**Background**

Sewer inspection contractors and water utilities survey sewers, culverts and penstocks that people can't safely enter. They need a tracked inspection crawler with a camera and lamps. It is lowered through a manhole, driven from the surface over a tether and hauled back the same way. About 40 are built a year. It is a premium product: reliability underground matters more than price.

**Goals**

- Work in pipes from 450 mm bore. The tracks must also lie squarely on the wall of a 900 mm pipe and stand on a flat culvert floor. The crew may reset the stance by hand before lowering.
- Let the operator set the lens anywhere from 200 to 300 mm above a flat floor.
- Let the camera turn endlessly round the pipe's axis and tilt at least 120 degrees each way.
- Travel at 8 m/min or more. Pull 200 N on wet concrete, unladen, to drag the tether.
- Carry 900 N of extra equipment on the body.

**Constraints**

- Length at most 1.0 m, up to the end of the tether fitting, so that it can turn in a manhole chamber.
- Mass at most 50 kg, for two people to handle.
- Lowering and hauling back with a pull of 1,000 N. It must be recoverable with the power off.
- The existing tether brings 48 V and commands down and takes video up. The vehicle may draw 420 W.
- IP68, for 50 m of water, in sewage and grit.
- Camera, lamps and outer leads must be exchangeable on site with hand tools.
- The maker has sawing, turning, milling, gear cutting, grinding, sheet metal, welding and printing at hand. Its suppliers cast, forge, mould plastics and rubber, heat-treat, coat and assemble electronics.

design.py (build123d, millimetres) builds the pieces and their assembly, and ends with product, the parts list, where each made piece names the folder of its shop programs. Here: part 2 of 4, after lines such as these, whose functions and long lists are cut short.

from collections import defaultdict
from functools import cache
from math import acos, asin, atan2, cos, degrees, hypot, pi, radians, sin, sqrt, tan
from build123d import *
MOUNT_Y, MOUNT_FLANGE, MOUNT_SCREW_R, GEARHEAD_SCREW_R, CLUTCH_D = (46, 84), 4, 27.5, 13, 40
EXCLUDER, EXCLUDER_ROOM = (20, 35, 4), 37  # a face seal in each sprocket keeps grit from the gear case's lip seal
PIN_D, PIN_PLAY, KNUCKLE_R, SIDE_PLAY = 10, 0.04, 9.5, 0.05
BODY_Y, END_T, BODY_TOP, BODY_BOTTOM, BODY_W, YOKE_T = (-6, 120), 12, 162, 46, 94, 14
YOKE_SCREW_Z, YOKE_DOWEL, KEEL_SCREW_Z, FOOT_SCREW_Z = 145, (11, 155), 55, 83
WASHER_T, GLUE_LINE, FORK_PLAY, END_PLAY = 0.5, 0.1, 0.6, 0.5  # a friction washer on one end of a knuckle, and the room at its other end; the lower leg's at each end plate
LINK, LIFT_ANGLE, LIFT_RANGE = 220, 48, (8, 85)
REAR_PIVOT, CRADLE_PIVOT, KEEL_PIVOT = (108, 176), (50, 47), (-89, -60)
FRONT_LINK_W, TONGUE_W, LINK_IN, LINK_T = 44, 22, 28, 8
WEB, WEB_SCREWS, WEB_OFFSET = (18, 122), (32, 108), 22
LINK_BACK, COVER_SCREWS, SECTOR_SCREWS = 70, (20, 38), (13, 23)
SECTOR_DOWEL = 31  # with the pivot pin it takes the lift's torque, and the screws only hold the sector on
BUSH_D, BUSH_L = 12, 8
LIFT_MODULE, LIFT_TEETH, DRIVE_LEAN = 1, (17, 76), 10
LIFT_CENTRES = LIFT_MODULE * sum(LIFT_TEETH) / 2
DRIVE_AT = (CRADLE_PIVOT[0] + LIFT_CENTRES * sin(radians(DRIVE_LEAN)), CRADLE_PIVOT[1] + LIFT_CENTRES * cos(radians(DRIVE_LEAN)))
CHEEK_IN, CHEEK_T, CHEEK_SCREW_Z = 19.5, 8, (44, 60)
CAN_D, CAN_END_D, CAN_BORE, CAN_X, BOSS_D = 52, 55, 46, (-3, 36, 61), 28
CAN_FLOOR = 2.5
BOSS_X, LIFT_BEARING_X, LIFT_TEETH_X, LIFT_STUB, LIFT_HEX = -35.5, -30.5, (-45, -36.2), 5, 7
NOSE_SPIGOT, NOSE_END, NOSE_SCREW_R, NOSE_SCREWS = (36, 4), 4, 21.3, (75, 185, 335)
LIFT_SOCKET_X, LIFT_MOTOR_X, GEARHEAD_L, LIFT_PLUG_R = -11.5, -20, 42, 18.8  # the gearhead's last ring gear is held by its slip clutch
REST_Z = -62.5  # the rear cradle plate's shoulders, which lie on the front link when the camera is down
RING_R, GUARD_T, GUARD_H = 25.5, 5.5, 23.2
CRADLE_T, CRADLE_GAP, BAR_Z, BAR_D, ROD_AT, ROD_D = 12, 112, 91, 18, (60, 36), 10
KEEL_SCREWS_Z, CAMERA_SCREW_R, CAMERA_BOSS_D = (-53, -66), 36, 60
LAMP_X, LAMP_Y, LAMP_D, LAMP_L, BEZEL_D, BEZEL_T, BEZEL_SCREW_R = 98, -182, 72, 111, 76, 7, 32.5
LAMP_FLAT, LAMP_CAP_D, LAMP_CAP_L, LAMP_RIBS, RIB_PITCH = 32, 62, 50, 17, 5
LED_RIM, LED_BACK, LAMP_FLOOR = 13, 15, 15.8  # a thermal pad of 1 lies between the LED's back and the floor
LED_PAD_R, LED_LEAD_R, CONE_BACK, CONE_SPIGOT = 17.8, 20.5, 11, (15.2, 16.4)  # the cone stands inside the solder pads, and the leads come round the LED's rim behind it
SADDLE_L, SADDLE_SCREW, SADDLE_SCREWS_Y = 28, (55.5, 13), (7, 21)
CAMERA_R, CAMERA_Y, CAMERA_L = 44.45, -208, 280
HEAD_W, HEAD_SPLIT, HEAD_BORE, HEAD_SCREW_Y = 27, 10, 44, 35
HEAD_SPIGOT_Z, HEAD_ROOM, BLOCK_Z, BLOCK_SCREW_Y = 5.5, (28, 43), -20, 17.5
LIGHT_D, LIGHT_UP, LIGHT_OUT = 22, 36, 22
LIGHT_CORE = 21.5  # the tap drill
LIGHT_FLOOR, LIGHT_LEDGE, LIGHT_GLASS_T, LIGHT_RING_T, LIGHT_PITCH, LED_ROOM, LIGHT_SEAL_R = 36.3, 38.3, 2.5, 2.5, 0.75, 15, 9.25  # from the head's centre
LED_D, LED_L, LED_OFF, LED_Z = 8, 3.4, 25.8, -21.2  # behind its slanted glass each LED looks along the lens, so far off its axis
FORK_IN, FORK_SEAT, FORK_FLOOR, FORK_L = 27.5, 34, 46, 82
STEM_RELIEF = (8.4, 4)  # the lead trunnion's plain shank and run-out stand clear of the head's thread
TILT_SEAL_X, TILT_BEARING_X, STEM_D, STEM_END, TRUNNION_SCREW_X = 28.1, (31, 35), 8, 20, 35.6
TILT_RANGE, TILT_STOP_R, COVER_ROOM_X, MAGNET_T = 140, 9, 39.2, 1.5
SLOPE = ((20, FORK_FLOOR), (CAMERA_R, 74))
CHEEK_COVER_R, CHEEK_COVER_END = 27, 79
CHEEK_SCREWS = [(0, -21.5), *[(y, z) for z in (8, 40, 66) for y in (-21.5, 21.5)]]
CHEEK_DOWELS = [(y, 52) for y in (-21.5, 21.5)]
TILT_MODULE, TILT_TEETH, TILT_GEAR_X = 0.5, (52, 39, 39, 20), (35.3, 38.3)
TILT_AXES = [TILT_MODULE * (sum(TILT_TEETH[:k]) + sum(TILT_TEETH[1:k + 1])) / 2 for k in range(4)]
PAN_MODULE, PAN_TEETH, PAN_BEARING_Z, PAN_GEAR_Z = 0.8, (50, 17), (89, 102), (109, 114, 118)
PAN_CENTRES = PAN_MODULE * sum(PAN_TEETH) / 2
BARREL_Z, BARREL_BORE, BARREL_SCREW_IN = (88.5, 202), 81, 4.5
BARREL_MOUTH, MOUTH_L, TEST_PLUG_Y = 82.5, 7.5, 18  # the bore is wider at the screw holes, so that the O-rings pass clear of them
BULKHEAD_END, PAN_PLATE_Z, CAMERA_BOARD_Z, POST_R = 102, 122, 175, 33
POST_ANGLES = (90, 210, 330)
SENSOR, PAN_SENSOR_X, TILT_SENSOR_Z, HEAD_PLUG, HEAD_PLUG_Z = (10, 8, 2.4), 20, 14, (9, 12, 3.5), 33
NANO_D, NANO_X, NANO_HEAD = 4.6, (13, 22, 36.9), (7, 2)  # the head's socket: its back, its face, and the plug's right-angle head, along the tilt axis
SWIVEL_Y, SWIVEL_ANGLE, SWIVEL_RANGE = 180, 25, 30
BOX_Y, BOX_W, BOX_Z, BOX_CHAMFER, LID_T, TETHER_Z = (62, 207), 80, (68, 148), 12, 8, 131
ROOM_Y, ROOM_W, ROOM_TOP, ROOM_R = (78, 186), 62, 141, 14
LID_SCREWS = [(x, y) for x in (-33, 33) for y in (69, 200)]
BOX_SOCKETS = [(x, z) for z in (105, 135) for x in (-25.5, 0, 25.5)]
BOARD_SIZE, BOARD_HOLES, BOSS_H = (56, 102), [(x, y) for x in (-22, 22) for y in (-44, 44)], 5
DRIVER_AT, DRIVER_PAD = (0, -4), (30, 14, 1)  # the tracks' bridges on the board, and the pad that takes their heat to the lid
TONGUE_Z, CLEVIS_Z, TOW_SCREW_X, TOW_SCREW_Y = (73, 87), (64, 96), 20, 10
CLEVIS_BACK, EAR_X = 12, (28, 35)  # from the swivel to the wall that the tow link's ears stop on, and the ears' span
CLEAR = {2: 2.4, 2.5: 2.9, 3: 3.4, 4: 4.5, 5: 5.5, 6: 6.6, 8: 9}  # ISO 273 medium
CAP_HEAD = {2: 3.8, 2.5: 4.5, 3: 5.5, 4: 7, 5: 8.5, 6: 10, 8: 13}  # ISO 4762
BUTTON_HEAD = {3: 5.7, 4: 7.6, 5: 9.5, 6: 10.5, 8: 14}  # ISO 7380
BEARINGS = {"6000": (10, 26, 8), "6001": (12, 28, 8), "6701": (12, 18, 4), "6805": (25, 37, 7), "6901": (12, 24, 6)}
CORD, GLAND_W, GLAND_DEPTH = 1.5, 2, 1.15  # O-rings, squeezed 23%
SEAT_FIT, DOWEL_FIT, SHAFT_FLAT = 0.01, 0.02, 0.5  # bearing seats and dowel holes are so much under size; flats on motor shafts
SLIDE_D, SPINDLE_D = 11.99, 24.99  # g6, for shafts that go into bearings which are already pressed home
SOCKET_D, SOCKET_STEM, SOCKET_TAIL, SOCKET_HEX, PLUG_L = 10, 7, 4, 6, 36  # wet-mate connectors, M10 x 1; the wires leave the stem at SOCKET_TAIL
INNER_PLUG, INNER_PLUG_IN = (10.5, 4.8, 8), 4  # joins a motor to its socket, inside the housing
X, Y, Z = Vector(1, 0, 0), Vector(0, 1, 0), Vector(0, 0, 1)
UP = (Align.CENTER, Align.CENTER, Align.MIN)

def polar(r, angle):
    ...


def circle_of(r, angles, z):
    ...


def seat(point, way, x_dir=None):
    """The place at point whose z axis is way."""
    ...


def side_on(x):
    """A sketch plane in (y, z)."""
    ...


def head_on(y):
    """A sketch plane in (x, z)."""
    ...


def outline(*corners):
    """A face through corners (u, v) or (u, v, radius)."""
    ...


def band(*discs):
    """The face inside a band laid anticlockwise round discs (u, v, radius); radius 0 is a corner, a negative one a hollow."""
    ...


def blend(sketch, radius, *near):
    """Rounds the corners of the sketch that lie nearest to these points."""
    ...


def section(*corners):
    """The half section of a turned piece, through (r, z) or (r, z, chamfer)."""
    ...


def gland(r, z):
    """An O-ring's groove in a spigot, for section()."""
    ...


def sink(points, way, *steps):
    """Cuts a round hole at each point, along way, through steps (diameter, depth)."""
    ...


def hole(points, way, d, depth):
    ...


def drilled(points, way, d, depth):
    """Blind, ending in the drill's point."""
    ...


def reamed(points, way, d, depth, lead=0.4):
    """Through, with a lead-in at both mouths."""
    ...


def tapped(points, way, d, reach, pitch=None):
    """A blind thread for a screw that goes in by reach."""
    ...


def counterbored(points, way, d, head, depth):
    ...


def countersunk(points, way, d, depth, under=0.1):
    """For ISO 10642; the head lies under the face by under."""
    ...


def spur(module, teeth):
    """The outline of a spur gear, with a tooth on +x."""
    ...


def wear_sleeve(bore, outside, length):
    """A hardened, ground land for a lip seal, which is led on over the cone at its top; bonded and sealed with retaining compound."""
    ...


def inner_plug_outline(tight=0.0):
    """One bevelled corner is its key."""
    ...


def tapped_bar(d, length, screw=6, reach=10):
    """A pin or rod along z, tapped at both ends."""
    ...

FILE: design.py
@cache
def make_rear_link_plate():
    """A cranked beam, so that it folds over the yoke; x runs along it from the lower pivot. At the top of the lift its heel lies on the rear end plate."""
    top = radians(LIFT_RANGE[1])
    heel = [((BODY_TOP + 5 - REAR_PIVOT[1] - v * cos(top)) / sin(top), v, 5) for v in (42, 13)]
    with BuildPart() as plate:
        with BuildSketch():
            add(band((0, 0, 12), (20, -2, 10), (56, -4, -12), (150, -4, -12), (184, 0, 11), (LINK, 0, 14), (208, 35, -18), (165, 40, 10),
                     (110, 74, -20), (46, LINK_BACK - 6, 6), (14, LINK_BACK - 6, 6), *heel))
        extrude(amount=LINK_T / 2, both=True)
        reamed([(x, 0, -LINK_T / 2) for x in (0, LINK)], Z, PIN_D, LINK_T)
        hole([(x, WEB_OFFSET, -LINK_T / 2) for x in WEB_SCREWS], Z, CLEAR[5], LINK_T)
        hole([(LINK - x, 0, -LINK_T / 2) for x in SECTOR_SCREWS], Z, 5, LINK_T)
        reamed([(LINK - SECTOR_DOWEL, 0, -LINK_T / 2)], Z, 5 - DOWEL_FIT, LINK_T, 0.3)
        tapped([(x, LINK_BACK, 0) for x in COVER_SCREWS], -Y, 3, 5)
    return plate.part


@cache
def make_link_web():
    """Ties the rear link's plates; the leads lie on it."""
    with BuildPart() as web:
        with Locations((sum(WEB) / 2, WEB_OFFSET, 0)):
            Box(WEB[1] - WEB[0], 10, 2 * LINK_IN)
        for s in (-1, 1):
            tapped([(x, WEB_OFFSET, s * LINK_IN) for x in WEB_SCREWS], -s * Z, 5, 8)
    return web.part


@cache
def make_cable_cover():
    """Keeps the leads in the rear link."""
    with BuildPart() as cover:
        with BuildSketch():
            RectangleRounded(COVER_SCREWS[1] - COVER_SCREWS[0] + 16, 2 * (LINK_IN + LINK_T) + 4, 4)
            with GridLocations(COVER_SCREWS[1] - COVER_SCREWS[0], 2 * LINK_IN + LINK_T, 2, 2):
                Circle(CLEAR[3] / 2, mode=Mode.SUBTRACT)
        extrude(amount=3.04)
    return cover.part


SECTOR_TURN = 90 + DRIVE_LEAN - LIFT_ANGLE + 180 / LIFT_TEETH[1]  # from the link to the sector's middle tooth
SECTOR_TAIL = 180 - SECTOR_TURN


def sector_of(wheel, allowance=0.0):
    span, tail, rim = 10.5 * 360 / LIFT_TEETH[1], SECTOR_TAIL, LIFT_MODULE * (LIFT_TEETH[1] / 2 + 1.5)
    with BuildPart() as sector:
        with BuildSketch():
            add(wheel)
            add(band((0, 0, 13), (*polar(rim, -span), 0), (70, 0, 0), (*polar(rim, span), 0), (*polar(SECTOR_DOWEL, tail), 0.1)), mode=Mode.INTERSECT)
            add(band((0, 0, 13), (*polar(SECTOR_DOWEL, tail), 5.5)))
        extrude(amount=LINK_T)
        reamed([(0, 0, 0)], Z, PIN_D - 2 * allowance, LINK_T, 0.4 + allowance)
        reamed([(*polar(SECTOR_DOWEL, tail), 0)], Z, 5 - 2 * allowance, LINK_T, 0.3 + allowance)
        hole([(*polar(r, tail), 0) for r in SECTOR_SCREWS], Z, CLEAR[5], LINK_T)
    return sector.part


def sector_blank():
    """Before the teeth are hobbed and the two fitted bores are ground."""
    return sector_of(Face(Wire.make_circle(LIFT_MODULE * (LIFT_TEETH[1] / 2 + 1))), 0.1)


@cache
def make_sector():
    """Dowelled and screwed to the rear link round the cradle's pivot; its middle tooth is on +x"""
    return sector_of(spur(LIFT_MODULE, LIFT_TEETH[1]))


LIFT_SHAFT_END, LIFT_LAND_X = LIFT_MOTOR_X - 2, LIFT_BEARING_X - 2.5


@cache
def make_lift_pinion():
    """Cut on its shaft, which runs in a bearing and in the guard's bush and takes the gearmotor's hexagon; z is the robot's x"""
    (tip, heel), stub = LIFT_TEETH_X, (PIN_D - PIN_PLAY) / 2
    with BuildPart() as pinion:
        with BuildSketch(Plane.XY.offset(tip)):
            add(spur(LIFT_MODULE, LIFT_TEETH[0]))
        extrude(amount=heel - tip)
        revolve(section((0, tip - LIFT_STUB), (stub, tip - LIFT_STUB, 0.5), (stub, tip), (7, tip), (7, LIFT_LAND_X), (6.5, LIFT_BEARING_X), (6.005, LIFT_BEARING_X),
                        (6.005, LIFT_SHAFT_END, 0.4), (0, LIFT_SHAFT_END)), Axis.Z)
        drilled([(0, 0, LIFT_SHAFT_END)], -Z, LIFT_HEX, 13.5)
        with BuildSketch(Plane.XY.offset(LIFT_SHAFT_END)):
            RegularPolygon(LIFT_HEX / 2 + 0.025, 6, major_radius=False)
        extrude(amount=-12, mode=Mode.SUBTRACT)
    return pinion.part


NOSE_FACE = 0.1 - CHEEK_IN - NOSE_SPIGOT[1]


@cache
def make_lift_nose():
    """A cup round the gearhead, sealed in the right cheek and in the can; it carries the socket"""
    r, pilot = CAN_BORE / 2 - 0.03, NOSE_SPIGOT[0] / 2 - 0.03
    with BuildPart() as nose:
        revolve(section((9.5, NOSE_FACE), (pilot, NOSE_FACE, 0.3), *gland(pilot, NOSE_FACE + 1.2), (pilot, -CHEEK_IN), (CAN_D / 2 - 0.03, -CHEEK_IN), (CAN_D / 2 - 0.03, CAN_X[0]),
                        (r, CAN_X[0]), *gland(r, CAN_X[0] + 2.5), (r, NOSE_END, 0.6), (16.1, NOSE_END, 0.5), (16.1, LIFT_MOTOR_X), (9.5, LIFT_MOTOR_X)), Axis.Z)
        with Locations((CAN_D / 2 + 1, 0, -CHEEK_IN)):
            Box(4, 30, CHEEK_IN + CAN_X[0], align=UP, mode=Mode.SUBTRACT)
        with BuildSketch(Plane.XY.offset(NOSE_END)):  # the wires' way
            with Locations((15, 0)):
                SlotOverall(10.6, 6.6)
        extrude(amount=LIFT_SOCKET_X - NOSE_END, mode=Mode.SUBTRACT)
        hole([(CAN_D / 2 - 1, 0, LIFT_SOCKET_X)], -X, SOCKET_D, 11)
        tapped(circle_of(NOSE_SCREW_R, NOSE_SCREWS, -CHEEK_IN), Z, 4, 40 - GUARD_H - CHEEK_T)
        countersunk(circle_of(GEARHEAD_SCREW_R, range(45, 360, 90), NOSE_FACE), Z, 3, LIFT_MOTOR_X - NOSE_FACE)
    return nose.part


@cache
def make_lift_can():
    """The drum over the lift's gearmotor."""
    mouth, step, end = CAN_X
    with BuildPart() as can:
        revolve(section((CAN_BORE / 2, mouth, 0.8), (CAN_D / 2 - 0.03, mouth, 0.5), (CAN_D / 2 - 0.03, step), (CAN_END_D / 2, step, 1), (CAN_END_D / 2, end, 4),
                        (0, end), (0, end - CAN_FLOOR), (CAN_BORE / 2, end - CAN_FLOOR)), Axis.Z)
    return can.part


@cache
def make_gear_guard():
    """Centred on the cheek's boss: holds the pinion's outer bush, and keeps fingers and stones out of the gears; z = 0 is its outer face."""
    with BuildPart() as guard:
        Cylinder(RING_R, GUARD_T, align=UP)
        with BuildSketch(Plane.XY.offset(GUARD_T)):
            Circle(RING_R)
            Circle(BOSS_D / 2 + 0.03, mode=Mode.SUBTRACT)
            with Locations(polar(LIFT_CENTRES, 270 - DRIVE_LEAN)):
                Circle(LIFT_MODULE * (LIFT_TEETH[1] / 2 + 1) + 2, mode=Mode.SUBTRACT)
        extrude(amount=GUARD_H - GUARD_T)
        hole([(0, 0, 0)], Z, BUSH_D, GUARD_T)
        hole(circle_of(NOSE_SCREW_R, NOSE_SCREWS, 0), Z, CLEAR[4], GUARD_H)
    return guard.part


LIFT_PLUG_AT = seat((LIFT_PLUG_R, 0, GEARHEAD_L), -Z, X)


@cache
def make_lift_gearmotor():
    """Three-stage planetary head with slip clutch, flat motor with its driver, and brake, above the face z = 0; the plug goes into the motor's front."""
    motor_end = GEARHEAD_L + 22
    with BuildPart() as motor:
        revolve(section((4.2, -1), (9.45, -1), (9.45, 0), (16, 0), (16, GEARHEAD_L), (22.5, GEARHEAD_L), (22.5, motor_end), (14, motor_end), (14, motor_end + 14), (0, motor_end + 14), (0, 6), (4.2, 6)), Axis.Z)
        hole(circle_of(GEARHEAD_SCREW_R, range(45, 360, 90), 0), Z, 3, 6)
        with BuildSketch(Plane(LIFT_PLUG_AT)):
            add(inner_plug_outline())
        extrude(amount=-INNER_PLUG_IN, mode=Mode.SUBTRACT)
    return motor.part


@cache
def make_lift_gearmotor_shaft():
    with BuildPart() as shaft:
        with BuildSketch(Plane.XY.offset(-1.5)):
            RegularPolygon(LIFT_HEX / 2, 6, major_radius=False)
        extrude(amount=-12)
        with Locations((0, 0, -1.5)):
            Cylinder(4.1, 7.4, align=UP)
    return shaft.part


# ---------------------------------------------------------------- cradle and lamps
@cache
def make_front_cradle_plate():
    """An arch over the barrel; its wings carry the lamps."""
    half = [(61, -18, 3), (71.5, 19, -6), (*ROD_AT, 10), (69, 78, -31)]
    with BuildPart() as plate:
        with BuildSketch(head_on(0)):
            add(band(*half, (0, BAR_Z, 10.5), *[(-x, z, r) for x, z, r in half[::-1]]))
            Circle(CAMERA_R + 0.1, mode=Mode.SUBTRACT)
        extrude(amount=CRADLE_T, dir=Y)
        counterbored([(0, 0, BAR_Z)], Y, 8, 6, CRADLE_T)
        hole([(s * ROD_AT[0], 0, ROD_AT[1]) for s in (-1, 1)], Y, CLEAR[6], CRADLE_T)
        hole([(s * SADDLE_SCREW[0], 0, t * SADDLE_SCREW[1]) for s in (-1, 1) for t in (-1, 1)], Y, CLEAR[5], CRADLE_T)
    return plate.part


@cache
def make_rear_cradle_plate():
    """The camera and the lift's cheeks are screwed to it; the eye above the barrel lightens it."""
    with BuildPart() as plate:
        with BuildSketch(head_on(0)) as profile:
            add(band((0, 0, 49), (*ROD_AT, 9), (0, BAR_Z, 11), (-ROD_AT[0], ROD_AT[1], 9)))
            with Locations((0, -56)):
                RectangleRounded(TONGUE_W - 0.4, 34, 3)
            add(outline(*[(s * FRONT_LINK_W / 2, z) for s, z in ((-1, REST_Z), (1, REST_Z), (1, 0), (-1, 0))]))
            blend(profile, 5, (22, -44), (-22, -44))
            with Locations([(s * (TONGUE_W / 2 + 1.5), REST_Z + 0.2) for s in (-1, 1)]):  # the cutter's way out of the shoulders' corners
                Circle(1.7, mode=Mode.SUBTRACT)
            with Locations((0, 64)):
                Circle(14, mode=Mode.SUBTRACT)
        extrude(amount=CRADLE_T, dir=Y)
        reamed([(0, 0, 0)], Y, CAMERA_BOSS_D, CRADLE_T, 0.5)
        counterbored([(0, CRADLE_T, BAR_Z)], -Y, 8, 6, CRADLE_T)
        counterbored([(s * (CHEEK_IN + CHEEK_T / 2), 0, z) for s in (-1, 1) for z in CHEEK_SCREW_Z], Y, 4, 4.5, CRADLE_T)
        hole([(s * ROD_AT[0], 0, ROD_AT[1]) for s in (-1, 1)], Y, CLEAR[6], CRADLE_T)
        hole([(x, 0, z) for x, z, _ in circle_of(CAMERA_SCREW_R, range(45, 360, 90), 0)] + [(0, 0, z) for z in KEEL_SCREWS_Z], Y, CLEAR[5], CRADLE_T)
    return plate.part


@cache
def make_top_bar():
    return tapped_bar(BAR_D, CRADLE_GAP, 8, 14)


@cache
def make_tie_rod():
    return tapped_bar(ROD_D, CRADLE_GAP, 6, 8)


@cache
def make_cradle_keel():
    """A wedge under the barrel, out to the front link's upper pivot."""
    with BuildPart() as keel:
        with BuildSketch(side_on(0)):
            add(band((0, -73, 0), (0, -46, 0), (*KEEL_PIVOT, KNUCKLE_R)))
        extrude(amount=TONGUE_W / 2 - 0.2, both=True)
        reamed([(0.2 - TONGUE_W / 2, *KEEL_PIVOT)], X, BUSH_D, TONGUE_W - 0.4)
        tapped([(0, 0, z) for z in KEEL_SCREWS_Z], -Y, 5, 8)
    return keel.part


def cheek(ring_r):
    """Reaches back from the rear cradle plate to the rear link's upper pivot, and up round the lift drive."""
    with BuildPart() as piece:
        with BuildSketch(side_on(0)):
            add(band((CRADLE_T, CHEEK_SCREW_Z[0] - 8, 0), (*CRADLE_PIVOT, 13), (*DRIVE_AT, ring_r), (CRADLE_T + 4, 83, -12), (CRADLE_T, CHEEK_SCREW_Z[1] + 7, 0)))
        extrude(amount=CHEEK_T / 2, both=True)
        reamed([(-CHEEK_T / 2, *CRADLE_PIVOT)], X, BUSH_D, CHEEK_T)
        tapped([(0, CRADLE_T, z) for z in CHEEK_SCREW_Z], Y, 4, 8.5)
    return piece.part


@cache
def make_left_cheek():
    with BuildPart() as piece:
        add(cheek(CAN_D / 2 + 5))
        reamed([(-CHEEK_T / 2, *DRIVE_AT)], X, CAN_D, CHEEK_T)
        hole([(0, DRIVE_AT[0] + CAN_D / 2 + 6, DRIVE_AT[1])], -Y, 4, 8)  # set screw for the can
    return piece.part


@cache
def make_right_cheek():
    """Its boss holds the pinion's seal and bearing"""
    end, (spigot, deep), (_, bore, width) = BOSS_X + CHEEK_IN + CHEEK_T / 2, NOSE_SPIGOT, BEARINGS["6901"]
    floor = LIFT_BEARING_X + width - BOSS_X
    with BuildPart() as piece:
        add(cheek(RING_R))
        with Locations(seat((end, *DRIVE_AT), X)):
            Cylinder(BOSS_D / 2, -end, align=UP)
        sink([(end, *DRIVE_AT)], X, (bore + 0.8, 0), (bore - SEAT_FIT, 0.4), (bore - SEAT_FIT, floor), (21, floor), (21, floor + 2))
        sink([(CHEEK_T / 2, *DRIVE_AT)], -X, (spigot + 1, 0), (spigot, 0.5), (spigot, deep))
        hole([(-CHEEK_T / 2, DRIVE_AT[0] + y, DRIVE_AT[1] + z) for y, z, _ in circle_of(NOSE_SCREW_R, NOSE_SCREWS, 0)], X, CLEAR[4], CHEEK_T)
    return piece.part


@cache
def make_lamp_saddle():
    """Between the front cradle plate and a lamp"""
    inner, outer = CAMERA_R + 2.55, LAMP_X - LAMP_FLAT
    with BuildPart() as saddle:
        with Locations(((inner + outer) / 2, SADDLE_L / 2, 0)):
            Box(outer - inner, SADDLE_L, 38)
        tapped([(SADDLE_SCREW[0], 0, s * SADDLE_SCREW[1]) for s in (-1, 1)], Y, 5, 8)
        counterbored([(inner, y, 0) for y in SADDLE_SCREWS_Y], X, 4, 5, outer - inner)
    return saddle.part


SADDLE_ON_LAMP = -CRADLE_GAP - LAMP_Y


@cache
def make_lamp_body():
    """A ribbed heat sink; z runs back from the bezel's face."""
    r = LAMP_D / 2
    ribs = [p for z in range(23, 23 + LAMP_RIBS * RIB_PITCH, RIB_PITCH) for p in ((r, z), (r - 3, z), (r - 3, z + 2), (r, z + 2))]
    with BuildPart() as body:
        revolve(section((26.5, BEZEL_T), (BEZEL_D / 2, BEZEL_T, 0.3), (BEZEL_D / 2, 17), (r, 19), *ribs, (r, LAMP_L, 1.5), (21, LAMP_L, 0.6), (21, LAMP_L - 7), (20, LAMP_L - 8),
                        (20, LAMP_L - 15), (20.3, LAMP_L - 15), (20.3, LAMP_L - 19), (19.25, LAMP_L - 19), (19.25, 22), (0, 22), (0, LAMP_FLOOR), (24.5, LAMP_FLOOR),
                        (24.5, BEZEL_T + GLAND_DEPTH), (26.5, BEZEL_T + GLAND_DEPTH)), Axis.Z)
        with Locations((-LAMP_FLAT - 5, 0, SADDLE_ON_LAMP - CRADLE_T - 4)):  # flat for the saddle
            Box(10, 60, CRADLE_T + SADDLE_L + 7, align=UP, mode=Mode.SUBTRACT)
        tapped([(-LAMP_FLAT, 0, SADDLE_ON_LAMP + y) for y in SADDLE_SCREWS_Y], X, 4, 6)
        tapped(circle_of(BEZEL_SCREW_R, range(45, 360, 90), BEZEL_T), Z, 3, 5)
        drilled([(s * LED_LEAD_R, 0, LAMP_FLOOR) for s in (-1, 1)], Z, 6, 13)  # the LED's leads
    return body.part


@cache
def make_lamp_bezel():
    with BuildPart() as bezel:
        revolve(section((25, 0, 1), (BEZEL_D / 2, 0, 1.5), (BEZEL_D / 2, BEZEL_T, 0.3), (28.5, BEZEL_T, 0.3), (28.5, 2.2), (25, 2.2)), Axis.Z)
        hole(circle_of(BEZEL_SCREW_R, range(45, 360, 90), 0), Z, CLEAR[3], BEZEL_T)
    return bezel.part


@cache
def make_lamp_cone():
    """The glass presses its spigot on the LED's bare board, and the LED on its thermal pad; its rim backs the O-ring."""
    inside, outside = CONE_SPIGOT
    with BuildPart() as cone:
        revolve(section((23.5, BEZEL_T), (24.45, BEZEL_T), (24.45, CONE_BACK), (outside + 0.6, CONE_BACK), (outside, CONE_BACK + 0.6), (outside, LED_RIM), (inside, LED_RIM), (inside, CONE_BACK)), Axis.Z)
    return cone.part


@cache
def make_lamp_cap():
    """Screws into the body, M40 x 1.5; z = 0 is its shoulder."""
    r = LAMP_CAP_D / 2
    with BuildPart() as cap:
        revolve(section((15, -14), (20, -14, 1), (20, -9), (18.9, -9), (18.9, -6), (20.97, -6, 0.4), *gland(20.97, -4.2), (20.97, 0), (r, 0, 0.5), (r, LAMP_CAP_L - 16),
                        (r - 11, LAMP_CAP_L), (SOCKET_D / 2, LAMP_CAP_L), (SOCKET_D / 2, LAMP_CAP_L - 9), (15, LAMP_CAP_L - 9)), Axis.Z)
    return cap.part


@cache
def make_lamp_led():
    """Its two solder pads lie on the front of its rim."""
    with BuildPart() as led:
        revolve(section((0, LED_RIM - 0.8), (15, LED_RIM - 0.8), (15, LED_RIM), (19, LED_RIM), (19, LED_BACK), (0, LED_BACK)), Axis.Z)
        with Locations([(s * LED_PAD_R, 0, LED_RIM - 0.2) for s in (-1, 1)]):
            Box(1.4, 3, 0.2, align=UP)
    return led.part


# ---------------------------------------------------------------- camera
LIGHTS = [Vector(s * cos(radians(LIGHT_UP)) * sin(radians(LIGHT_OUT)), t * sin(radians(LIGHT_UP)), -cos(radians(LIGHT_UP)) * cos(radians(LIGHT_OUT))) for s in (-1, 1) for t in (-1, 1)]
LEDS = [Vector(way.X, way.Y, 0).normalized() * LED_OFF + Z * LED_Z for way in LIGHTS]
WINDOW_Z, TANG = (-37.7, -34.7), (STEM_D, 5)  # the lens window's two faces; the drive trunnion's end
TILT_MOTOR_Z, CAP_Z = TILT_AXES[3], -CAMERA_Y
BARREL_SCREW_ANGLES = (30, 150, 270)


def ball_slice(z0, z1):
    """The part of the head's sphere between two planes across the lens."""
    with BuildPart() as piece:
        with BuildSketch(Plane.XZ):
            Circle(CAMERA_R)
            with Locations((CAMERA_R, (z0 + z1) / 2)):
                Rectangle(2 * CAMERA_R, z1 - z0, mode=Mode.INTERSECT)
        revolve(axis=Axis.Z)
    return piece.part


def front_shell_blank():
    with BuildPart() as shell:
        add(ball_slice(-42, HEAD_SPLIT))
        floor = HEAD_SPLIT - HEAD_SPIGOT_Z + 0.2
        sink([(0, 0, HEAD_SPLIT)], -Z, (HEAD_BORE + 1.2, 0), (HEAD_BORE, 0.6), (HEAD_BORE, floor), (26, floor), (26, 42), (17, 42), (17, 47))
        sink([(0, 0, -42)], Z, (27, 0), (26, 0.5), (26, 42 + WINDOW_Z[0]), (25, 42 + WINDOW_Z[0]), (25, 42 + WINDOW_Z[1]))
    return shell.part


@cache
def make_front_shell():
    """The head's ball, with the lens and four lights."""
    with BuildPart() as shell:
        add(front_shell_blank())
        Box(2 * HEAD_W, 100, 100, mode=Mode.INTERSECT)
        with BuildSketch(Plane.XY.offset(WINDOW_Z[1])):
            Circle(10.5 + GLAND_W / 2)
            Circle(10.5 - GLAND_W / 2, mode=Mode.SUBTRACT)
        extrude(amount=GLAND_DEPTH, mode=Mode.SUBTRACT)
        with BuildSketch(Plane.XY.offset(BLOCK_Z)):  # room for the block camera
            SlotOverall(*HEAD_ROOM[::-1], rotation=90)
        extrude(amount=HEAD_SPLIT - BLOCK_Z, mode=Mode.SUBTRACT)
        for way in LIGHTS:  # a thread for the ring, a ledge with its gland for the glass, and the LED's room
            thread_end, ledge, floor = 46 - LIGHT_LEDGE - 1.3, 46 - LIGHT_LEDGE, 46 - LIGHT_FLOOR
            sink([way * 46], -way, (LIGHT_D, 0), (LIGHT_D, thread_end), (LIGHT_CORE, thread_end), (LIGHT_CORE, ledge), (LED_ROOM, ledge), (LED_ROOM, floor), (3, floor), (3, 22))
            with BuildSketch(Plane(way * LIGHT_LEDGE, z_dir=way)):
                Circle(LIGHT_SEAL_R + GLAND_W / 2)
                Circle(LIGHT_SEAL_R - GLAND_W / 2, mode=Mode.SUBTRACT)
            extrude(amount=-GLAND_DEPTH, mode=Mode.SUBTRACT)
        hole(LEDS, -Z, LED_D + 0.4, 9)
        sink([(0, s * HEAD_SCREW_Y, -36) for s in (-1, 1)], Z, (6.5, 0), (6.5, 26), (CLEAR[3], 26), (CLEAR[3], 46))
        tapped([(0, s * BLOCK_SCREW_Y, BLOCK_Z) for s in (-1, 1)], -Z, 2.5, 4)
        seal, wall = STEM_D + 2 * GLAND_DEPTH, HEAD_W - HEAD_ROOM[0] / 2 + 1
        for s, tapping in ((1, 2.5), (-1, STEM_D)):  # each trunnion is sealed and screwed in; the driving one stands in a slot
            sink([(s * HEAD_W, 0, 0)], -s * X, (seal + 0.6, 0), (seal, 0.3), (seal, GLAND_W), (tapping, GLAND_W), (tapping, wall))
        hole([(-HEAD_W, 0, 0)], X, *STEM_RELIEF)
        with BuildSketch(side_on(STEM_END)):
            SlotOverall(*TANG)
        extrude(amount=HEAD_W - STEM_END, mode=Mode.SUBTRACT)
    return shell.part


def rear_shell_blank():
    r = HEAD_BORE / 2 - 0.03
    with BuildPart() as shell:
        add(ball_slice(HEAD_SPLIT, 50))
        revolve(section((0, HEAD_SPIGOT_Z), (r, HEAD_SPIGOT_Z, 0.4), *gland(r, HEAD_SPIGOT_Z + 1.3), (r, HEAD_SPLIT), (0, HEAD_SPLIT)), Axis.Z)
        hole([(0, 0, HEAD_SPIGOT_Z)], Z, 38, 27)
    return shell.part


@cache
def make_rear_shell():
    with BuildPart() as shell:
        add(rear_shell_blank())
        Box(2 * HEAD_W, 100, 100, mode=Mode.INTERSECT)
        tapped([(0, s * HEAD_SCREW_Y, HEAD_SPLIT) for s in (-1, 1)], Z, 3, 5)
    return shell.part


@cache
def make_lens_ring():
    """Screws the window onto its O-ring, M26 x 0.75; two holes take a pin spanner."""
    with BuildPart() as ring:
        revolve(section((9.5, 0), (9.5, -0.8), (10, -4), (13, -4, 0.4), (13, 0, 0.4)), Axis.Z)
        drilled([(s * 11.2, 0, -4) for s in (-1, 1)], Z, 1.2, 1.5)
    return ring.part


@cache
def make_light_ring():
    """Screws a light's glass onto its O-ring, M22 x 0.75; four notches take the key."""
    with BuildPart() as ring:
        revolve(section((9, 0), (LIGHT_D / 2, 0), (LIGHT_D / 2, LIGHT_RING_T, 0.3), (9, LIGHT_RING_T, 0.3)), Axis.Z)
        with BuildSketch(Plane.XY.offset(LIGHT_RING_T)):
            for turn in (0, 90):
                Rectangle(LIGHT_D + 2, 2, rotation=turn)
        extrude(amount=-0.8, mode=Mode.SUBTRACT)
    return ring.part


def fork_blank():
    """The fork as it leaves the lathe."""
    first, (_, _, clip) = PAN_BEARING_Z[0], PAN_GEAR_Z
    with BuildPart() as fork:
        add(ball_slice(-35, 0))
        revolve(section((0, 0), (CAMERA_R, 0), (CAMERA_R, FORK_L, 0.4), (14, FORK_L), (14, first, 0.3), (SPINDLE_D / 2, first), (SPINDLE_D / 2, clip),
                        (11.95, clip), (11.95, clip + 1.3), (SPINDLE_D / 2, clip + 1.3), (SPINDLE_D / 2, clip + 3, 0.5), (6.5, clip + 3, 0.3), (6.5, clip - 11), (6, clip - 11), (6, TILT_MOTOR_Z + 8), (0, TILT_MOTOR_Z + 4.4)), Axis.Z)
    return fork.part


def cheek_cover_outline(play=0.0):
    r, end = CHEEK_COVER_R + play, CHEEK_COVER_END + play
    return band((0, 0, r), (r - 9, end - 9, 9), (9 - r, end - 9, 9))


SLOPE_WAY = Vector(0, SLOPE[0][1] - SLOPE[1][1], SLOPE[0][0] - SLOPE[1][0]).normalized()  # out of the upper slope
SLOPE_AT = Vector(0, -SLOPE[0][0], SLOPE[0][1]) + X.cross(SLOPE_WAY) * -17
PAD_SCREW_X = 9

@cache
def make_fork():
    """Pans on its hollow spindle; the head tilts between its cheeks."""
    (y0, z0), (y1, z1) = SLOPE
    with BuildPart() as fork:
        add(fork_blank())
        with BuildSketch(side_on(0)):
            add(outline((-y0, z0), (y0, z0), (2 * y1 - y0, 2 * z1 - z0), (70, -50), (-70, -50), (y0 - 2 * y1, 2 * z1 - z0)))
        extrude(amount=FORK_IN, both=True, mode=Mode.SUBTRACT)
        with BuildSketch(side_on(0)):  # room for the tilt motor and, behind it, the leads
            with Locations((0, TILT_MOTOR_Z + 2.5)):
                SlotCenterToCenter(5, 16.4, rotation=90)
        extrude(amount=CAMERA_R, both=True, mode=Mode.SUBTRACT)
        for s in (-1, 1):
            with BuildSketch(side_on(s * FORK_SEAT)):
                add(cheek_cover_outline(0.1))
            extrude(amount=s * 12, mode=Mode.SUBTRACT)
            floor = FORK_SEAT - TILT_BEARING_X[0]
            sink([(s * FORK_SEAT, 0, 0)], -s * X, (18.6, 0), (18 - SEAT_FIT, 0.3), (18 - SEAT_FIT, floor), (16.4, floor), (16.4, floor + 0.3), (12.2, floor + 0.3),
                 (12.2, FORK_SEAT - FORK_IN))  # bearing 6701, whose inner ring runs clear
            hole([(s * TILT_SEAL_X, 0, 0)], s * X, 12 + 2 * GLAND_DEPTH, GLAND_W)  # the O-ring that runs on the trunnion
            drilled([(s * FORK_SEAT, y, z) for y, z in CHEEK_DOWELS], -s * X, 3 - DOWEL_FIT, 4.4)
            hole([(s * FORK_SEAT, y, z) for y, z in CHEEK_SCREWS if z < FORK_FLOOR], -s * X, 2.5, FORK_SEAT - FORK_IN)
            tapped([(s * FORK_SEAT, y, z) for y, z in CHEEK_SCREWS if z > FORK_FLOOR], -s * X, 2.5, 4.5)
        with BuildSketch(side_on(FORK_SEAT)):  # the tilt motor's flange
            with Locations((0, TILT_MOTOR_Z)):
                SlotOverall(27, 10)
        extrude(amount=-3, mode=Mode.SUBTRACT)
        tapped([(FORK_SEAT - 3, s * 10.8, TILT_MOTOR_Z) for s in (-1, 1)], -X, 2, 3.5)
        drilled([(FORK_SEAT, 0, z) for z in TILT_AXES[1:3]], -X, 3 - DOWEL_FIT, 4)  # the idlers' pins; blind, for there is water behind
        tapped([SLOPE_AT + X * s * PAD_SCREW_X for s in (-1, 1)], -SLOPE_WAY, 3, 4)
        with Locations((0, 14, PAN_GEAR_Z[0] + 0.5)):  # flat for the pan gear's set screw
            Box(14, 4, 4, align=UP, mode=Mode.SUBTRACT)
    return fork.part


@cache
def make_pan_sleeve():
    return wear_sleeve(28, 30, PAN_BEARING_Z[0] - 0.5 - FORK_L)


@cache
def make_pan_spacer():
    """Between the pan bearings' inner rings, as long as the shoulder between their outer ones"""
    length = PAN_BEARING_Z[1] - PAN_BEARING_Z[0] - BEARINGS["6805"][2]
    with BuildPart() as spacer:
        revolve(section((12.55, 0, 0.3), (14, 0), (14, length), (12.55, length, 0.3)), Axis.Z)
    return spacer.part


@cache
def make_fork_pad():
    """Takes the knocks of grit that the ball carries round."""
    with BuildPart() as pad:
        with BuildSketch():
            SlotOverall(38, 22)
            with Locations((PAD_SCREW_X, 0), (-PAD_SCREW_X, 0)):
                Circle(CLEAR[3] / 2, mode=Mode.SUBTRACT)
        extrude(amount=1.9)
    return pad.part


@cache
def make_cheek_cover():
    """Follows the fork's round; the tilt gears run under one, the head's leads under the other."""
    with BuildPart() as cover:
        add(ball_slice(-35, 0))
        Cylinder(CAMERA_R, FORK_L, align=UP)
        with BuildSketch(side_on(FORK_SEAT)):
            add(cheek_cover_outline())
        extrude(amount=12, mode=Mode.INTERSECT)
        for wide, narrow, depth in ((14.2, 0, COVER_ROOM_X - FORK_SEAT), (17.5, 17.5 - GLAND_W, GLAND_DEPTH)):
            with BuildSketch(side_on(FORK_SEAT)):
                with Locations((0, TILT_MOTOR_Z / 2)):
                    SlotCenterToCenter(TILT_MOTOR_Z, 2 * wide, rotation=90)
                    if narrow:
                        SlotCenterToCenter(TILT_MOTOR_Z, 2 * narrow, rotation=90, mode=Mode.SUBTRACT)
            extrude(amount=depth, mode=Mode.SUBTRACT)
        with BuildSketch(side_on(COVER_ROOM_X)):  # the ends of this groove stop the tilt
            half = TILT_RANGE - degrees(0.2 / TILT_STOP_R)
            SlotArc(Edge.make_three_point_arc(*[polar(TILT_STOP_R, 270 + a) for a in (-half, 0, half)]), 3.4)
        extrude(amount=2.4, mode=Mode.SUBTRACT)
        hole([(FORK_SEAT, y, z) for y, z in CHEEK_DOWELS], X, 3, 10)
        sink([(FORK_SEAT, y, z) for y, z in CHEEK_SCREWS], X, (CLEAR[2.5], 0), (CLEAR[2.5], 1.5), (5.5, 1.5), (5.5, 10))
    return cover.part


TRUNNION_SHANK = [(STEM_D / 2, HEAD_W), (SLIDE_D / 2, HEAD_W, 0.4), (SLIDE_D / 2, TILT_BEARING_X[1]), (6.7, TILT_BEARING_X[1]), (6.7, TILT_GEAR_X[0])]  # its collar holds the head between the bearings


@cache
def make_drive_trunnion():
    """z is the robot's x; a screw draws its tang into the head's slot, and its gear carries the stop pin"""
    back, face = TILT_GEAR_X
    with BuildPart() as trunnion:
        revolve(section((0, STEM_END + 0.3), (STEM_D / 2, STEM_END + 0.3, 0.3), *TRUNNION_SHANK, (0, back)), Axis.Z)
        with BuildSketch(Plane.XY.offset(STEM_END)):
            Circle(STEM_D)
            SlotOverall(TANG[0] - 0.05, TANG[1] - 0.05, mode=Mode.SUBTRACT)
        extrude(amount=HEAD_W - GLAND_W + 0.1 - STEM_END, mode=Mode.SUBTRACT)
        with BuildSketch(Plane.XY.offset(back)):
            add(spur(TILT_MODULE, TILT_TEETH[0]))
        extrude(amount=face - back)
        counterbored([(0, 0, face)], -Z, 2.5, face - TRUNNION_SCREW_X, face - STEM_END)
        hole([(0, -TILT_STOP_R, back)], Z, 3 - DOWEL_FIT, face - back)
    return trunnion.part


LEAD_THREAD_X = (17, HEAD_W - GLAND_W - 1)


@cache
def make_lead_trunnion():
    """Screws into the head, M8 x 0.75; the head's plug is then pushed in through its flared mouth; its collar carries the angle sensor's magnet"""
    collar, end = TILT_GEAR_X[0], TILT_GEAR_X[0] + MAGNET_T
    with BuildPart() as trunnion:
        revolve(section((2.5, LEAD_THREAD_X[0], 0.3), (STEM_D / 2, LEAD_THREAD_X[0], 0.5), *TRUNNION_SHANK, (6.97, collar), (6.97, end), (2.5, end, 2)), Axis.Z)
        with Locations([(0, s * 7.5, TILT_BEARING_X[1]) for s in (-1, 1)]):  # spanner flats
            Box(10, 2, 3, align=UP, mode=Mode.SUBTRACT)
    return trunnion.part


@cache
def make_head_socket():
    """Bonded into the lead trunnion's hole from inside the head, and wired there; its key is the flat in its mouth; z is the robot's -x"""
    back, face, _ = NANO_X
    with BuildPart() as socket:
        revolve(section((0, back), (5, back), (5, HEAD_ROOM[0] / 2), (3.55, HEAD_ROOM[0] / 2), (3.55, LEAD_THREAD_X[0] - 1), (NANO_D / 2, LEAD_THREAD_X[0] - 1), (NANO_D / 2, face, 0.3), (0, face)), Axis.Z)
        with BuildSketch(Plane.XY.offset(face)):
            add(flatted(3))
        extrude(amount=-4, mode=Mode.SUBTRACT)
    return socket.part


@cache
def make_head_plug():
    """Thin enough to pass the trunnion's bore; its lead leaves the head sideways"""
    (_, face, neck), (d, t) = NANO_X, NANO_HEAD
    with BuildPart() as plug:
        revolve(section((0, face), (NANO_D / 2, face, 0.3), (NANO_D / 2, neck), (d / 2, neck), (d / 2, neck + t, 0.3), (0, neck + t)), Axis.Z)
        with BuildSketch(Plane.XY.offset(face)):
            add(flatted(3, 0.02))
        extrude(amount=-3.8)
    return plug.part


@cache
def make_module(size):
    """A small bought unit or pad that is bonded on by its face z = 0"""
    with BuildPart() as module:
        Box(*size, align=UP)
    return module.part


def flatted(d, play=0.0):
    """The section of a gearmotor's shaft, with its flat on +y."""
    return Face(Wire.make_circle((d + play) / 2)) - Pos(0, d + play / 2 - SHAFT_FLAT) * Face.make_rect(d, d)


def motor_pinion(module, teeth, width, shaft):
    with BuildPart() as gear:
        with BuildSketch():
            add(spur(module, teeth))
            add(flatted(shaft, 0.04), mode=Mode.SUBTRACT)
        extrude(amount=width)
    return gear.part


@cache
def make_motor_shaft(d, length, flat):
    with BuildPart() as shaft:
        extrude(flatted(d), flat, dir=Z)
        with Locations((0, 0, flat)):
            Cylinder(d / 2, length - flat, align=UP)
    return shaft.part


@cache
def make_tilt_idler():
    width = TILT_GEAR_X[1] - FORK_SEAT - 0.1
    with BuildPart() as gear:
        with BuildSketch():
            add(spur(TILT_MODULE, TILT_TEETH[1]))
        extrude(amount=width)
        reamed([(0, 0, 0)], Z, 3.03, width, 0.3)
    return gear.part


@cache
def make_tilt_pinion():
    """Driven by the shaft's flat, kept on by retaining compound"""
    return motor_pinion(TILT_MODULE, TILT_TEETH[3], TILT_GEAR_X[1] - TILT_GEAR_X[0], 3)


@cache
def make_pan_pinion():
    """Driven by the shaft's flat, kept on by retaining compound"""
    return motor_pinion(PAN_MODULE, PAN_TEETH[1], 5, 4)


@cache
def make_pan_gear():
    hub, teeth, end = PAN_GEAR_Z
    with BuildPart() as gear:
        with BuildSketch(Plane.XY.offset(teeth)):
            add(spur(PAN_MODULE, PAN_TEETH[0]))
        extrude(amount=end - teeth)
        revolve(section((0, hub), (14.4, hub), (14.4, hub + 0.3), (17, hub + 0.3), (17, teeth), (0, teeth)), Axis.Z)
        reamed([(0, 0, hub)], Z, 25.04, end - hub, 0.3)
        hole([(0, 18, hub + 2.6)], -Y, 3, 7)
    return gear.part


def barrel_screw_seats(z, r=CAMERA_R):
    return [(Vector(*polar(r, a), z), Vector(*polar(1, a), 0)) for a in BARREL_SCREW_ANGLES]


@cache
def make_bulkhead():
    """The barrel's front end, with the pan bearings and their seal."""
    r, front, (first, second) = BARREL_BORE / 2 - 0.03, FORK_L + 0.5, PAN_BEARING_Z
    bore, pilot, step = (BEARINGS["6805"][1] - SEAT_FIT) / 2, BARREL_MOUTH / 2 - 0.03, BARREL_Z[0] + MOUTH_L - 0.2
    with BuildPart() as bulkhead:
        revolve(section((20, front, 0.5), (CAMERA_R, front, 0.4), (CAMERA_R, BARREL_Z[0]), (pilot, BARREL_Z[0]), (pilot, step, 0.3), (r, step),
                        *gland(r, BULKHEAD_END - 4), (r, BULKHEAD_END, 0.8), (23, BULKHEAD_END),
                        (23, second + 7), (bore, second + 7, 0.5), (bore, second), (16.5, second), (16.5, first + 7), (bore, first + 7), (bore, front + 5, 0.4), (20, front + 5)), Axis.Z)
        for point, out in barrel_screw_seats(BARREL_Z[0] + BARREL_SCREW_IN, BARREL_MOUTH / 2):
            tapped([point], -out, 3, 5.2)
        tapped(circle_of(POST_R, POST_ANGLES, BULKHEAD_END), -Z, 3, 6)
    return bulkhead.part


@cache
def make_barrel():
    front, rear = BARREL_Z
    with BuildPart() as barrel:
        mouth, bore = BARREL_MOUTH / 2, BARREL_BORE / 2
        revolve(section((bore, front + MOUTH_L + 1.8), (mouth, front + MOUTH_L), (mouth, front, 0.5), (CAMERA_R, front), (CAMERA_R, rear),
                        (mouth, rear, 0.5), (mouth, rear - MOUTH_L), (bore, rear - MOUTH_L - 1.8)), Axis.Z)
        for point, out in barrel_screw_seats(front + BARREL_SCREW_IN) + barrel_screw_seats(rear - BARREL_SCREW_IN):
            countersunk([point], -out, 3, 5, under=0.3)
    return barrel.part


CAMERA_END = CAMERA_L - 42 - 2


@cache
def make_rear_cap():
    """Its boss centres the camera in the rear cradle plate"""
    r, front, boss = BARREL_BORE / 2 - 0.03, BARREL_Z[1] - 13.5, CAMERA_BOSS_D / 2 - 0.05
    pilot, step = BARREL_MOUTH / 2 - 0.03, BARREL_Z[1] - MOUTH_L + 0.2
    with BuildPart() as cap:
        revolve(section((25, front), (r, front, 0.8), *gland(r, front + 2), (r, step), (pilot, step, 0.3), (pilot, BARREL_Z[1]), (CAMERA_R, BARREL_Z[1]), (CAMERA_R, CAP_Z, 0.4),
                        (boss, CAP_Z), (boss, CAMERA_END, 1), (SOCKET_D / 2, CAMERA_END), (SOCKET_D / 2, CAMERA_END - 9), (25, CAMERA_END - 9)), Axis.Z)
        hole([(0, TEST_PLUG_Y, CAMERA_END)], -Z, 8, 9)  # M8 x 1 for the test plug; it also vents the barrel while the cap goes in
        for point, out in barrel_screw_seats(BARREL_Z[1] - BARREL_SCREW_IN, BARREL_MOUTH / 2):
            tapped([point], -out, 3, 5.2)
        tapped(circle_of(CAMERA_SCREW_R, range(45, 360, 90), CAP_Z), -Z, 5, 8)
    return cap.part


@cache
def make_pan_plate():
    """Carries the pan motor and the slip ring"""
    with BuildPart() as plate:
        Cylinder(39.5, 3, align=UP)
        hole(circle_of(POST_R, POST_ANGLES, 0), Z, CLEAR[3], 3)
        hole([(0, 0, 0)], Z, 14, 3)
        reamed([(0, -PAN_CENTRES, 0)], Z, 10, 3, 0.3)
        hole([(s * 8.5, -PAN_CENTRES, 0) for s in (-1, 1)], Z, CLEAR[2], 3)
        hole([(s * 10, 0, 0) for s in (-1, 1)], Z, 2, 3)
        hole([(PAN_SENSOR_X, 0, 0)], Z, 5, 3)
    return plate.part


@cache
def make_camera_board():
    """Converters, the two-axis motor driver and the head lights' switch"""
    with BuildPart() as board:
        Cylinder(38.5, 1.6, align=UP)
        hole(circle_of(POST_R, POST_ANGLES, 0), Z, 3.2, 1.6)
        hole([(0, 0, 0)], Z, 8, 1.6)
        with BuildSketch():  # the pan motor stands through this notch
            with Locations((0, -PAN_CENTRES - 10)):
                SlotCenterToCenter(20, 23.2, rotation=90)
        extrude(amount=1.6, mode=Mode.SUBTRACT)
    return board.part


@cache
def make_block_camera():
    with BuildPart() as camera:
        with Locations((0, 0, BLOCK_Z)):
            Box(24, 26, 46, align=UP)
            Box(8, 41, 2, align=UP)
        with Locations((0, 0, -31.5)):
            Cylinder(11, 11.5, align=UP)
        sink([(0, 0, -31.5)], Z, (16, 0), (10, 2), (10, 3))
        hole([(0, s * BLOCK_SCREW_Y, BLOCK_Z) for s in (-1, 1)], Z, CLEAR[2.5], 2)
    return camera.part


@cache
def make_pan_gearmotor():
    """Slip clutch, three-stage head and motor above its face at z = 0."""
    with BuildPart() as motor:
        revolve(section((2.1, -2), (4.98, -2), (4.98, 0), (11, 0), (11, 63), (0, 63), (0, 4), (2.1, 4)), Axis.Z)
        hole([(s * 8.5, 0, 0) for s in (-1, 1)], Z, 2, 5)
    return motor.part


@cache
def make_tilt_gearmotor():
    """Below its flange at z = 0."""
    with BuildPart() as motor:
        with BuildSketch():
            SlotOverall(26.6, 9.6)
        extrude(amount=1.5)
        with Locations((0, 0, -52)):
            Cylinder(8, 53.5, align=UP)
        hole([(0, 0, 1.5)], -Z, 3.2, 6)
        hole([(s * 10.8, 0, 0) for s in (-1, 1)], Z, CLEAR[2], 1.5)
    return motor.part


@cache
def make_slip_ring():
    with BuildPart() as ring:
        revolve(section((2.6, 0), (12.5, 0), (12.5, 2), (6.25, 2), (6.25, 22), (0, 22), (0, 10), (2.6, 10)), Axis.Z)
        hole([(s * 10, 0, 0) for s in (-1, 1)], Z, CLEAR[2], 2)
    return ring.part


@cache
def make_slip_ring_rotor():
    with BuildPart() as rotor:
        revolve(section((0, -12), (6.45, -12, 0.5), (6.45, -4), (2.5, -4), (2.5, 9.9), (0, 9.9)), Axis.Z)
    return rotor.part


# ---------------------------------------------------------------- harness box
BOARD_AT = (0, sum(ROOM_Y) / 2, BOX_Z[0] + BOSS_H)
DRIVER_BOSS_H = BOSS_H - 0.8 * DRIVER_PAD[2]
VENT_AT, EARTH_AT, TOW_EYE_Z = (136, 102), (70, 122), 90  # (y, z) on the box's left side
TOP_RECESS_Y, TOP_RECESS = 197, (12, 4)  # a blind round recess over the tether's neck


def box_plan():
    return outline(*[(s * BOX_W / 2, y, 5) for s, y in ((-1, BOX_Y[0]), (1, BOX_Y[0]), (1, BOX_Y[1]), (-1, BOX_Y[1]))])


def room_plan(more=0.0):
    return outline(*[(s * (ROOM_W / 2 + more), y, ROOM_R + more) for s, y in ((-1, ROOM_Y[0] - more), (1, ROOM_Y[0] - more), (1, ROOM_Y[1] + more), (-1, ROOM_Y[1] + more))])


@cache
def make_harness_box():
    """Pocketed from below."""
    (front, rear), (bottom, top) = BOX_Y, BOX_Z
    with BuildPart() as box:
        with BuildSketch(Plane.XY.offset(bottom)):
            add(box_plan())
        extrude(amount=top - bottom)
        with BuildSketch(head_on(front)):
            with Locations([(s * BOX_W / 2, top) for s in (-1, 1)]):
                RegularPolygon(BOX_CHAMFER, 4)
        extrude(amount=rear - front, dir=Y, mode=Mode.SUBTRACT)
        with BuildSketch(Plane.XY.offset(bottom)):
            add(room_plan())
        extrude(amount=ROOM_TOP - bottom, mode=Mode.SUBTRACT)
        tapped([(x, y, bottom) for x, y in LID_SCREWS], Z, 4, 8.5)
        hole([(x, front, z) for x, z in BOX_SOCKETS], Y, SOCKET_D, ROOM_Y[0] - front + 6)
        tapped([(s * TOW_SCREW_X, front, sum(TONGUE_Z) / 2) for s in (-1, 1)], Y, 6, 8)
        hole([(0, rear, TETHER_Z)], -Y, 16, rear - ROOM_Y[1])
        with BuildSketch(head_on(rear)):  # the O-ring under the neck's shoulder
            with Locations((0, TETHER_Z)):
                Circle(10.5 + GLAND_W)
                Circle(10.5, mode=Mode.SUBTRACT)
        extrude(amount=GLAND_DEPTH, dir=-Y, mode=Mode.SUBTRACT)
        tapped([(0, rear, TOW_EYE_Z)], -Y, 8, 13)
        sink([(BOX_W / 2, *VENT_AT)], -X, (14, 0), (14, 1), (8, 1), (8, (BOX_W - ROOM_W) / 2))
        tapped([(BOX_W / 2, *EARTH_AT)], -X, 5, 6)
        hole([(0, TOP_RECESS_Y, top)], -Z, *TOP_RECESS)
    return box.part


@cache
def make_box_lid():
    """Closes the box from below and carries the main board"""
    bosses = [(x, BOARD_AT[1] + y) for x, y in BOARD_HOLES]
    with BuildPart() as lid:
        with BuildSketch(Plane.XY.offset(BOX_Z[0])):
            add(box_plan())
        extrude(amount=-LID_T)
        with BuildSketch(Plane.XY.offset(BOX_Z[0])):
            add(room_plan(3.5))
            add(room_plan(3.5 - GLAND_W), mode=Mode.SUBTRACT)
        extrude(amount=-GLAND_DEPTH, mode=Mode.SUBTRACT)
        with Locations([(x, y, BOX_Z[0]) for x, y in bosses]):
            Cylinder(3.5, BOSS_H, align=UP)
        with BuildSketch(Plane.XY.offset(BOX_Z[0])):
            with Locations((DRIVER_AT[0], BOARD_AT[1] + DRIVER_AT[1])):
                RectangleRounded(DRIVER_PAD[0] + 2, DRIVER_PAD[1] + 2, 2)
        extrude(amount=DRIVER_BOSS_H)
        tapped([(x, y, BOARD_AT[2]) for x, y in bosses], -Z, 3, 6.4)
        counterbored([(x, y, BOX_Z[0] - LID_T) for x, y in LID_SCREWS], Z, 4, 4.5, LID_T)
    return lid.part


@cache
def make_main_board():
    """Fuses, converters, controller, the tracks' bridges, and the outputs for lift, clutches, brake and lamps"""
    with BuildPart() as board:
        with BuildSketch():
            RectangleRounded(*BOARD_SIZE, 10)
        extrude(amount=1.6)
        hole([(x, y, 0) for x, y in BOARD_HOLES], Z, 3.2, 1.6)
    return board.part


@cache
def make_tow_link():
    """Its two ears stop the swivel, far out from the pin"""
    flat, (inner, outer) = radians(SWIVEL_RANGE), EAR_X
    edge = lambda x: (x * sin(flat) - CLEVIS_BACK) / cos(flat)
    half = [(inner, edge(inner), 0), (outer, edge(outer), 0), (outer - 5, 16, 5), (TOW_SCREW_X + 9, BOX_Y[0], 0)]
    with BuildPart() as link:
        with BuildSketch(Plane.XY.offset(TONGUE_Z[0])):
            add(band((0, 0, CLEVIS_BACK - 1.5), *half, *[(-x, y, r) for x, y, r in half[::-1]]))
            with Locations((0, 35)):
                RectangleRounded(24, 36, 7, mode=Mode.SUBTRACT)
        extrude(amount=TONGUE_Z[1] - TONGUE_Z[0])
        reamed([(0, 0, TONGUE_Z[0])], Z, PIN_D, TONGUE_Z[1] - TONGUE_Z[0])
        counterbored([(s * TOW_SCREW_X, -CLEVIS_BACK, sum(TONGUE_Z) / 2) for s in (-1, 1)], Y, 6, CLEVIS_BACK + TOW_SCREW_Y, CLEVIS_BACK + BOX_Y[0])
    return link.part


@cache
def make_clevis():
    """The box's swivel on the body's rear plate"""
    front = BODY_Y[1] + END_T - SWIVEL_Y
    with BuildPart() as clevis:
        with BuildSketch(Plane.XY.offset(CLEVIS_Z[0])):
            add(band((-14, front, 0), (14, front, 0), (0, 0, 14)))
        extrude(amount=CLEVIS_Z[1] - CLEVIS_Z[0])
        with Locations((0, front + 6, BODY_BOTTOM + 2)):
            Box(28, 12, CLEVIS_Z[0] - BODY_BOTTOM - 2, align=UP)
        with BuildSketch(Plane.XY.offset(TONGUE_Z[0])):  # wings: the stops, and a wide foot on the plate
            half = [(24, front), (EAR_X[1], -CLEVIS_BACK - 8, 4), (EAR_X[1], -CLEVIS_BACK)]
            add(outline(*half, *[(-c[0], *c[1:]) for c in half[::-1]]))
        extrude(amount=TONGUE_Z[1] - TONGUE_Z[0])
        with Locations((0, 20 - CLEVIS_BACK, TONGUE_Z[0] - 0.1)):
            Box(30, 40, TONGUE_Z[1] - TONGUE_Z[0] + 0.2, align=UP, mode=Mode.SUBTRACT)
        hole([(0, 0, CLEVIS_Z[0])], Z, PIN_D, CLEVIS_Z[1] - CLEVIS_Z[0])
        hole([(0, front, KEEL_SCREW_Z)], Y, CLEAR[6], 12)
        tapped([(0, front, FOOT_SCREW_Z)], Y, 6, 8)
    return clevis.part


NECK_L = 34


@cache
def make_tether_neck():
    """Screws into the box, M16 x 1.5, and holds the tether's socket; z = 0 is its shoulder."""
    with BuildPart() as neck:
        revolve(section((5, -13), (8, -13, 1), (8, -3), (6.8, -3), (6.8, 0), (15, 0, 0.5), (15, NECK_L, 0.5), (10.8, NECK_L), (10.8, NECK_L + 3.15),
                        (12, NECK_L + 3.15), (12, NECK_L + 14, 1), (8, NECK_L + 14, 0.5), (8, NECK_L - 6), (5, NECK_L - 6)), Axis.Z)
        with Locations([(s * 15.5, 0, 8) for s in (-1, 1)]):  # spanner flats
            Box(4, 20, 14, align=UP, mode=Mode.SUBTRACT)
    return neck.part


@cache
def make_tether_collar():
    """Screws onto the neck, M24 x 1.5, and takes the pull of the tether's cone."""
    with BuildPart() as collar:
        revolve(section((12, 0, 0.8), (13.5, 0), (13.5, 6), (17, 6, 1), (17, 14, 0.5), (15, 14), (15, 18), (17, 18, 0.5), (17, 26, 1), (12, 26), (12, 32), (17, 32, 1), (17, 42, 2),
                        (7, 42, 1), (7, 38), (10, 22), (12.3, 22), (12.3, 17), (12, 17)), Axis.Z)
    return collar.part


# ---------------------------------------------------------------- standard parts
def screw(d, length, head, key):
    """The origin is under the head, which is given as (r, z) from the shank outward."""
    top = head[-1][1]
    with BuildPart() as piece:
        revolve(section((0, -length), (d / 2, -length, 0.1 * d), *head, (0, top)), Axis.Z)
        with BuildSketch(Plane.XY.offset(top)):
            RegularPolygon(key / 2, 6, major_radius=False)
        extrude(amount=-0.4 * d, mode=Mode.SUBTRACT)
    return piece.part


@cache
def make_screw(name):
    """By its name: Cap, Button, Flanged, Countersunk, Pan or Set screw M<d>x<length>."""
    kind, (d, length) = name.split()[0], map(float, name.split("M")[-1].split("x"))
    if kind == "Cap":
        return screw(d, length, [(d / 2, 0), (CAP_HEAD[d] / 2, 0), (CAP_HEAD[d] / 2, d, 0.08 * d)], 0.8 * d)
    if kind == "Button":
        r = BUTTON_HEAD[d] / 2
        return screw(d, length, [(d / 2, 0), (r, 0), (r, 0.08 * d), (0.9 * r, 0.22 * d), (0.68 * r, 0.42 * d), (0.42 * r, 0.55 * d)], 0.6 * d)
    if kind == "Flanged":
        return screw(d, length, [(3, 0), (6.8, 0), (6.8, 0.8), (5, 1.2), (4.2, 2.4), (2.6, 3.3)], 4)
    if kind == "Countersunk":
        return screw(d, length, [(d / 2, -0.62 * d), (1.12 * d, 0)], 0.63 * d)
    if kind == "Pan":
        return screw(d, length, [(d / 2, 0), (d, 0), (d, 0.36 * d), (0.58 * d, 0.84 * d)], 0.6 * d)
    return screw(d, length, [(d / 2, 0)], 0.5 * d)


@cache
def make_round(outside, inside, height, lead=0.0):
    """A dowel, bush, shaft, glass or module that stands on z = 0."""
    with BuildPart() as piece:
        revolve(section((inside / 2, 0), (outside / 2, 0, lead)[:2 + bool(lead)], (outside / 2, height, lead)[:2 + bool(lead)], (inside / 2, height)), Axis.Z)
    return piece.part


@cache
def make_friction_washer():
    """Its bevelled rim leads the outer knuckle over it"""
    with BuildPart() as washer:
        revolve(section((5.1, 0), (9.4, 0), (9.4, WASHER_T, 0.3), (5.1, WASHER_T)), Axis.Z)
    return washer.part


def make_bearing_ring(name):
    bore, outside, width = BEARINGS[name.split()[1]]
    split = bore + 0.32 * (outside - bore)
    return make_round(split, bore, width) if name.endswith("inner") else make_round(outside, split + 0.6, width, 0.3)


@cache
def make_lip_seal(bore, outside, width):
    with BuildPart() as seal:
        revolve(section((bore / 2 - 0.1, 0), (bore / 2 - 0.1, 0.8), (bore / 2 + 1.1, width), (outside / 2, width, 0.3), (outside / 2, 0), (outside / 2 - 1, 0),
                        (outside / 2 - 1, width - 1), (bore / 2 + 1.4, width - 1), (bore / 2 + 0.9, 0)), Axis.Z)
    return seal.part


@cache
def make_grit_excluder():
    """A rubber face lip under a flinger, drawn free: it is stretched onto its hub, and its lip is pressed back by 0.4; its back is z = 0."""
    bore, rim, width = EXCLUDER[0] / 2 - 0.25, EXCLUDER[1] / 2, EXCLUDER[2]
    with BuildPart() as seal:
        revolve(section((bore, 0), (rim, 0), (rim, width - 1), (rim - 0.5, width - 1), (rim - 0.5, 0.5), (bore + 2.5, 0.5), (bore + 2.5, 1.5), (rim - 1.5, width - 0.5), (rim - 1.5, width + 0.4),
                        (rim - 2.3, width + 0.4), (bore + 1.5, width - 1.2), (bore, width - 1.2)), Axis.Z)
    return seal.part


@cache
def make_circlip(groove, outside, thickness):
    with BuildPart() as clip:
        add(make_round(outside, groove, thickness))
        with Locations((outside / 2, 0, 0)):
            Box(outside / 2, 1.5, 4, mode=Mode.SUBTRACT)
    return clip.part


@cache
def make_o_ring(bore):
    with BuildPart() as ring:
        Torus((bore + CORD) / 2, CORD / 2)
    return ring.part


def laid_o_ring(plan):
    """An O-ring as it lies in a groove along the rim of plan."""
    path = plan.outer_wire()
    with BuildPart() as ring:
        with BuildSketch(Plane(origin=path @ 0, z_dir=path % 0)):
            Circle(CORD / 2)
        sweep(path=path)
    return ring.part


@cache
def make_cheek_seal():
    return laid_o_ring(band((0, 0, 17.5 - GLAND_W / 2), (0, TILT_MOTOR_Z, 17.5 - GLAND_W / 2)))


@cache
def make_lid_seal():
    return laid_o_ring(room_plan(3.5 - GLAND_W / 2))
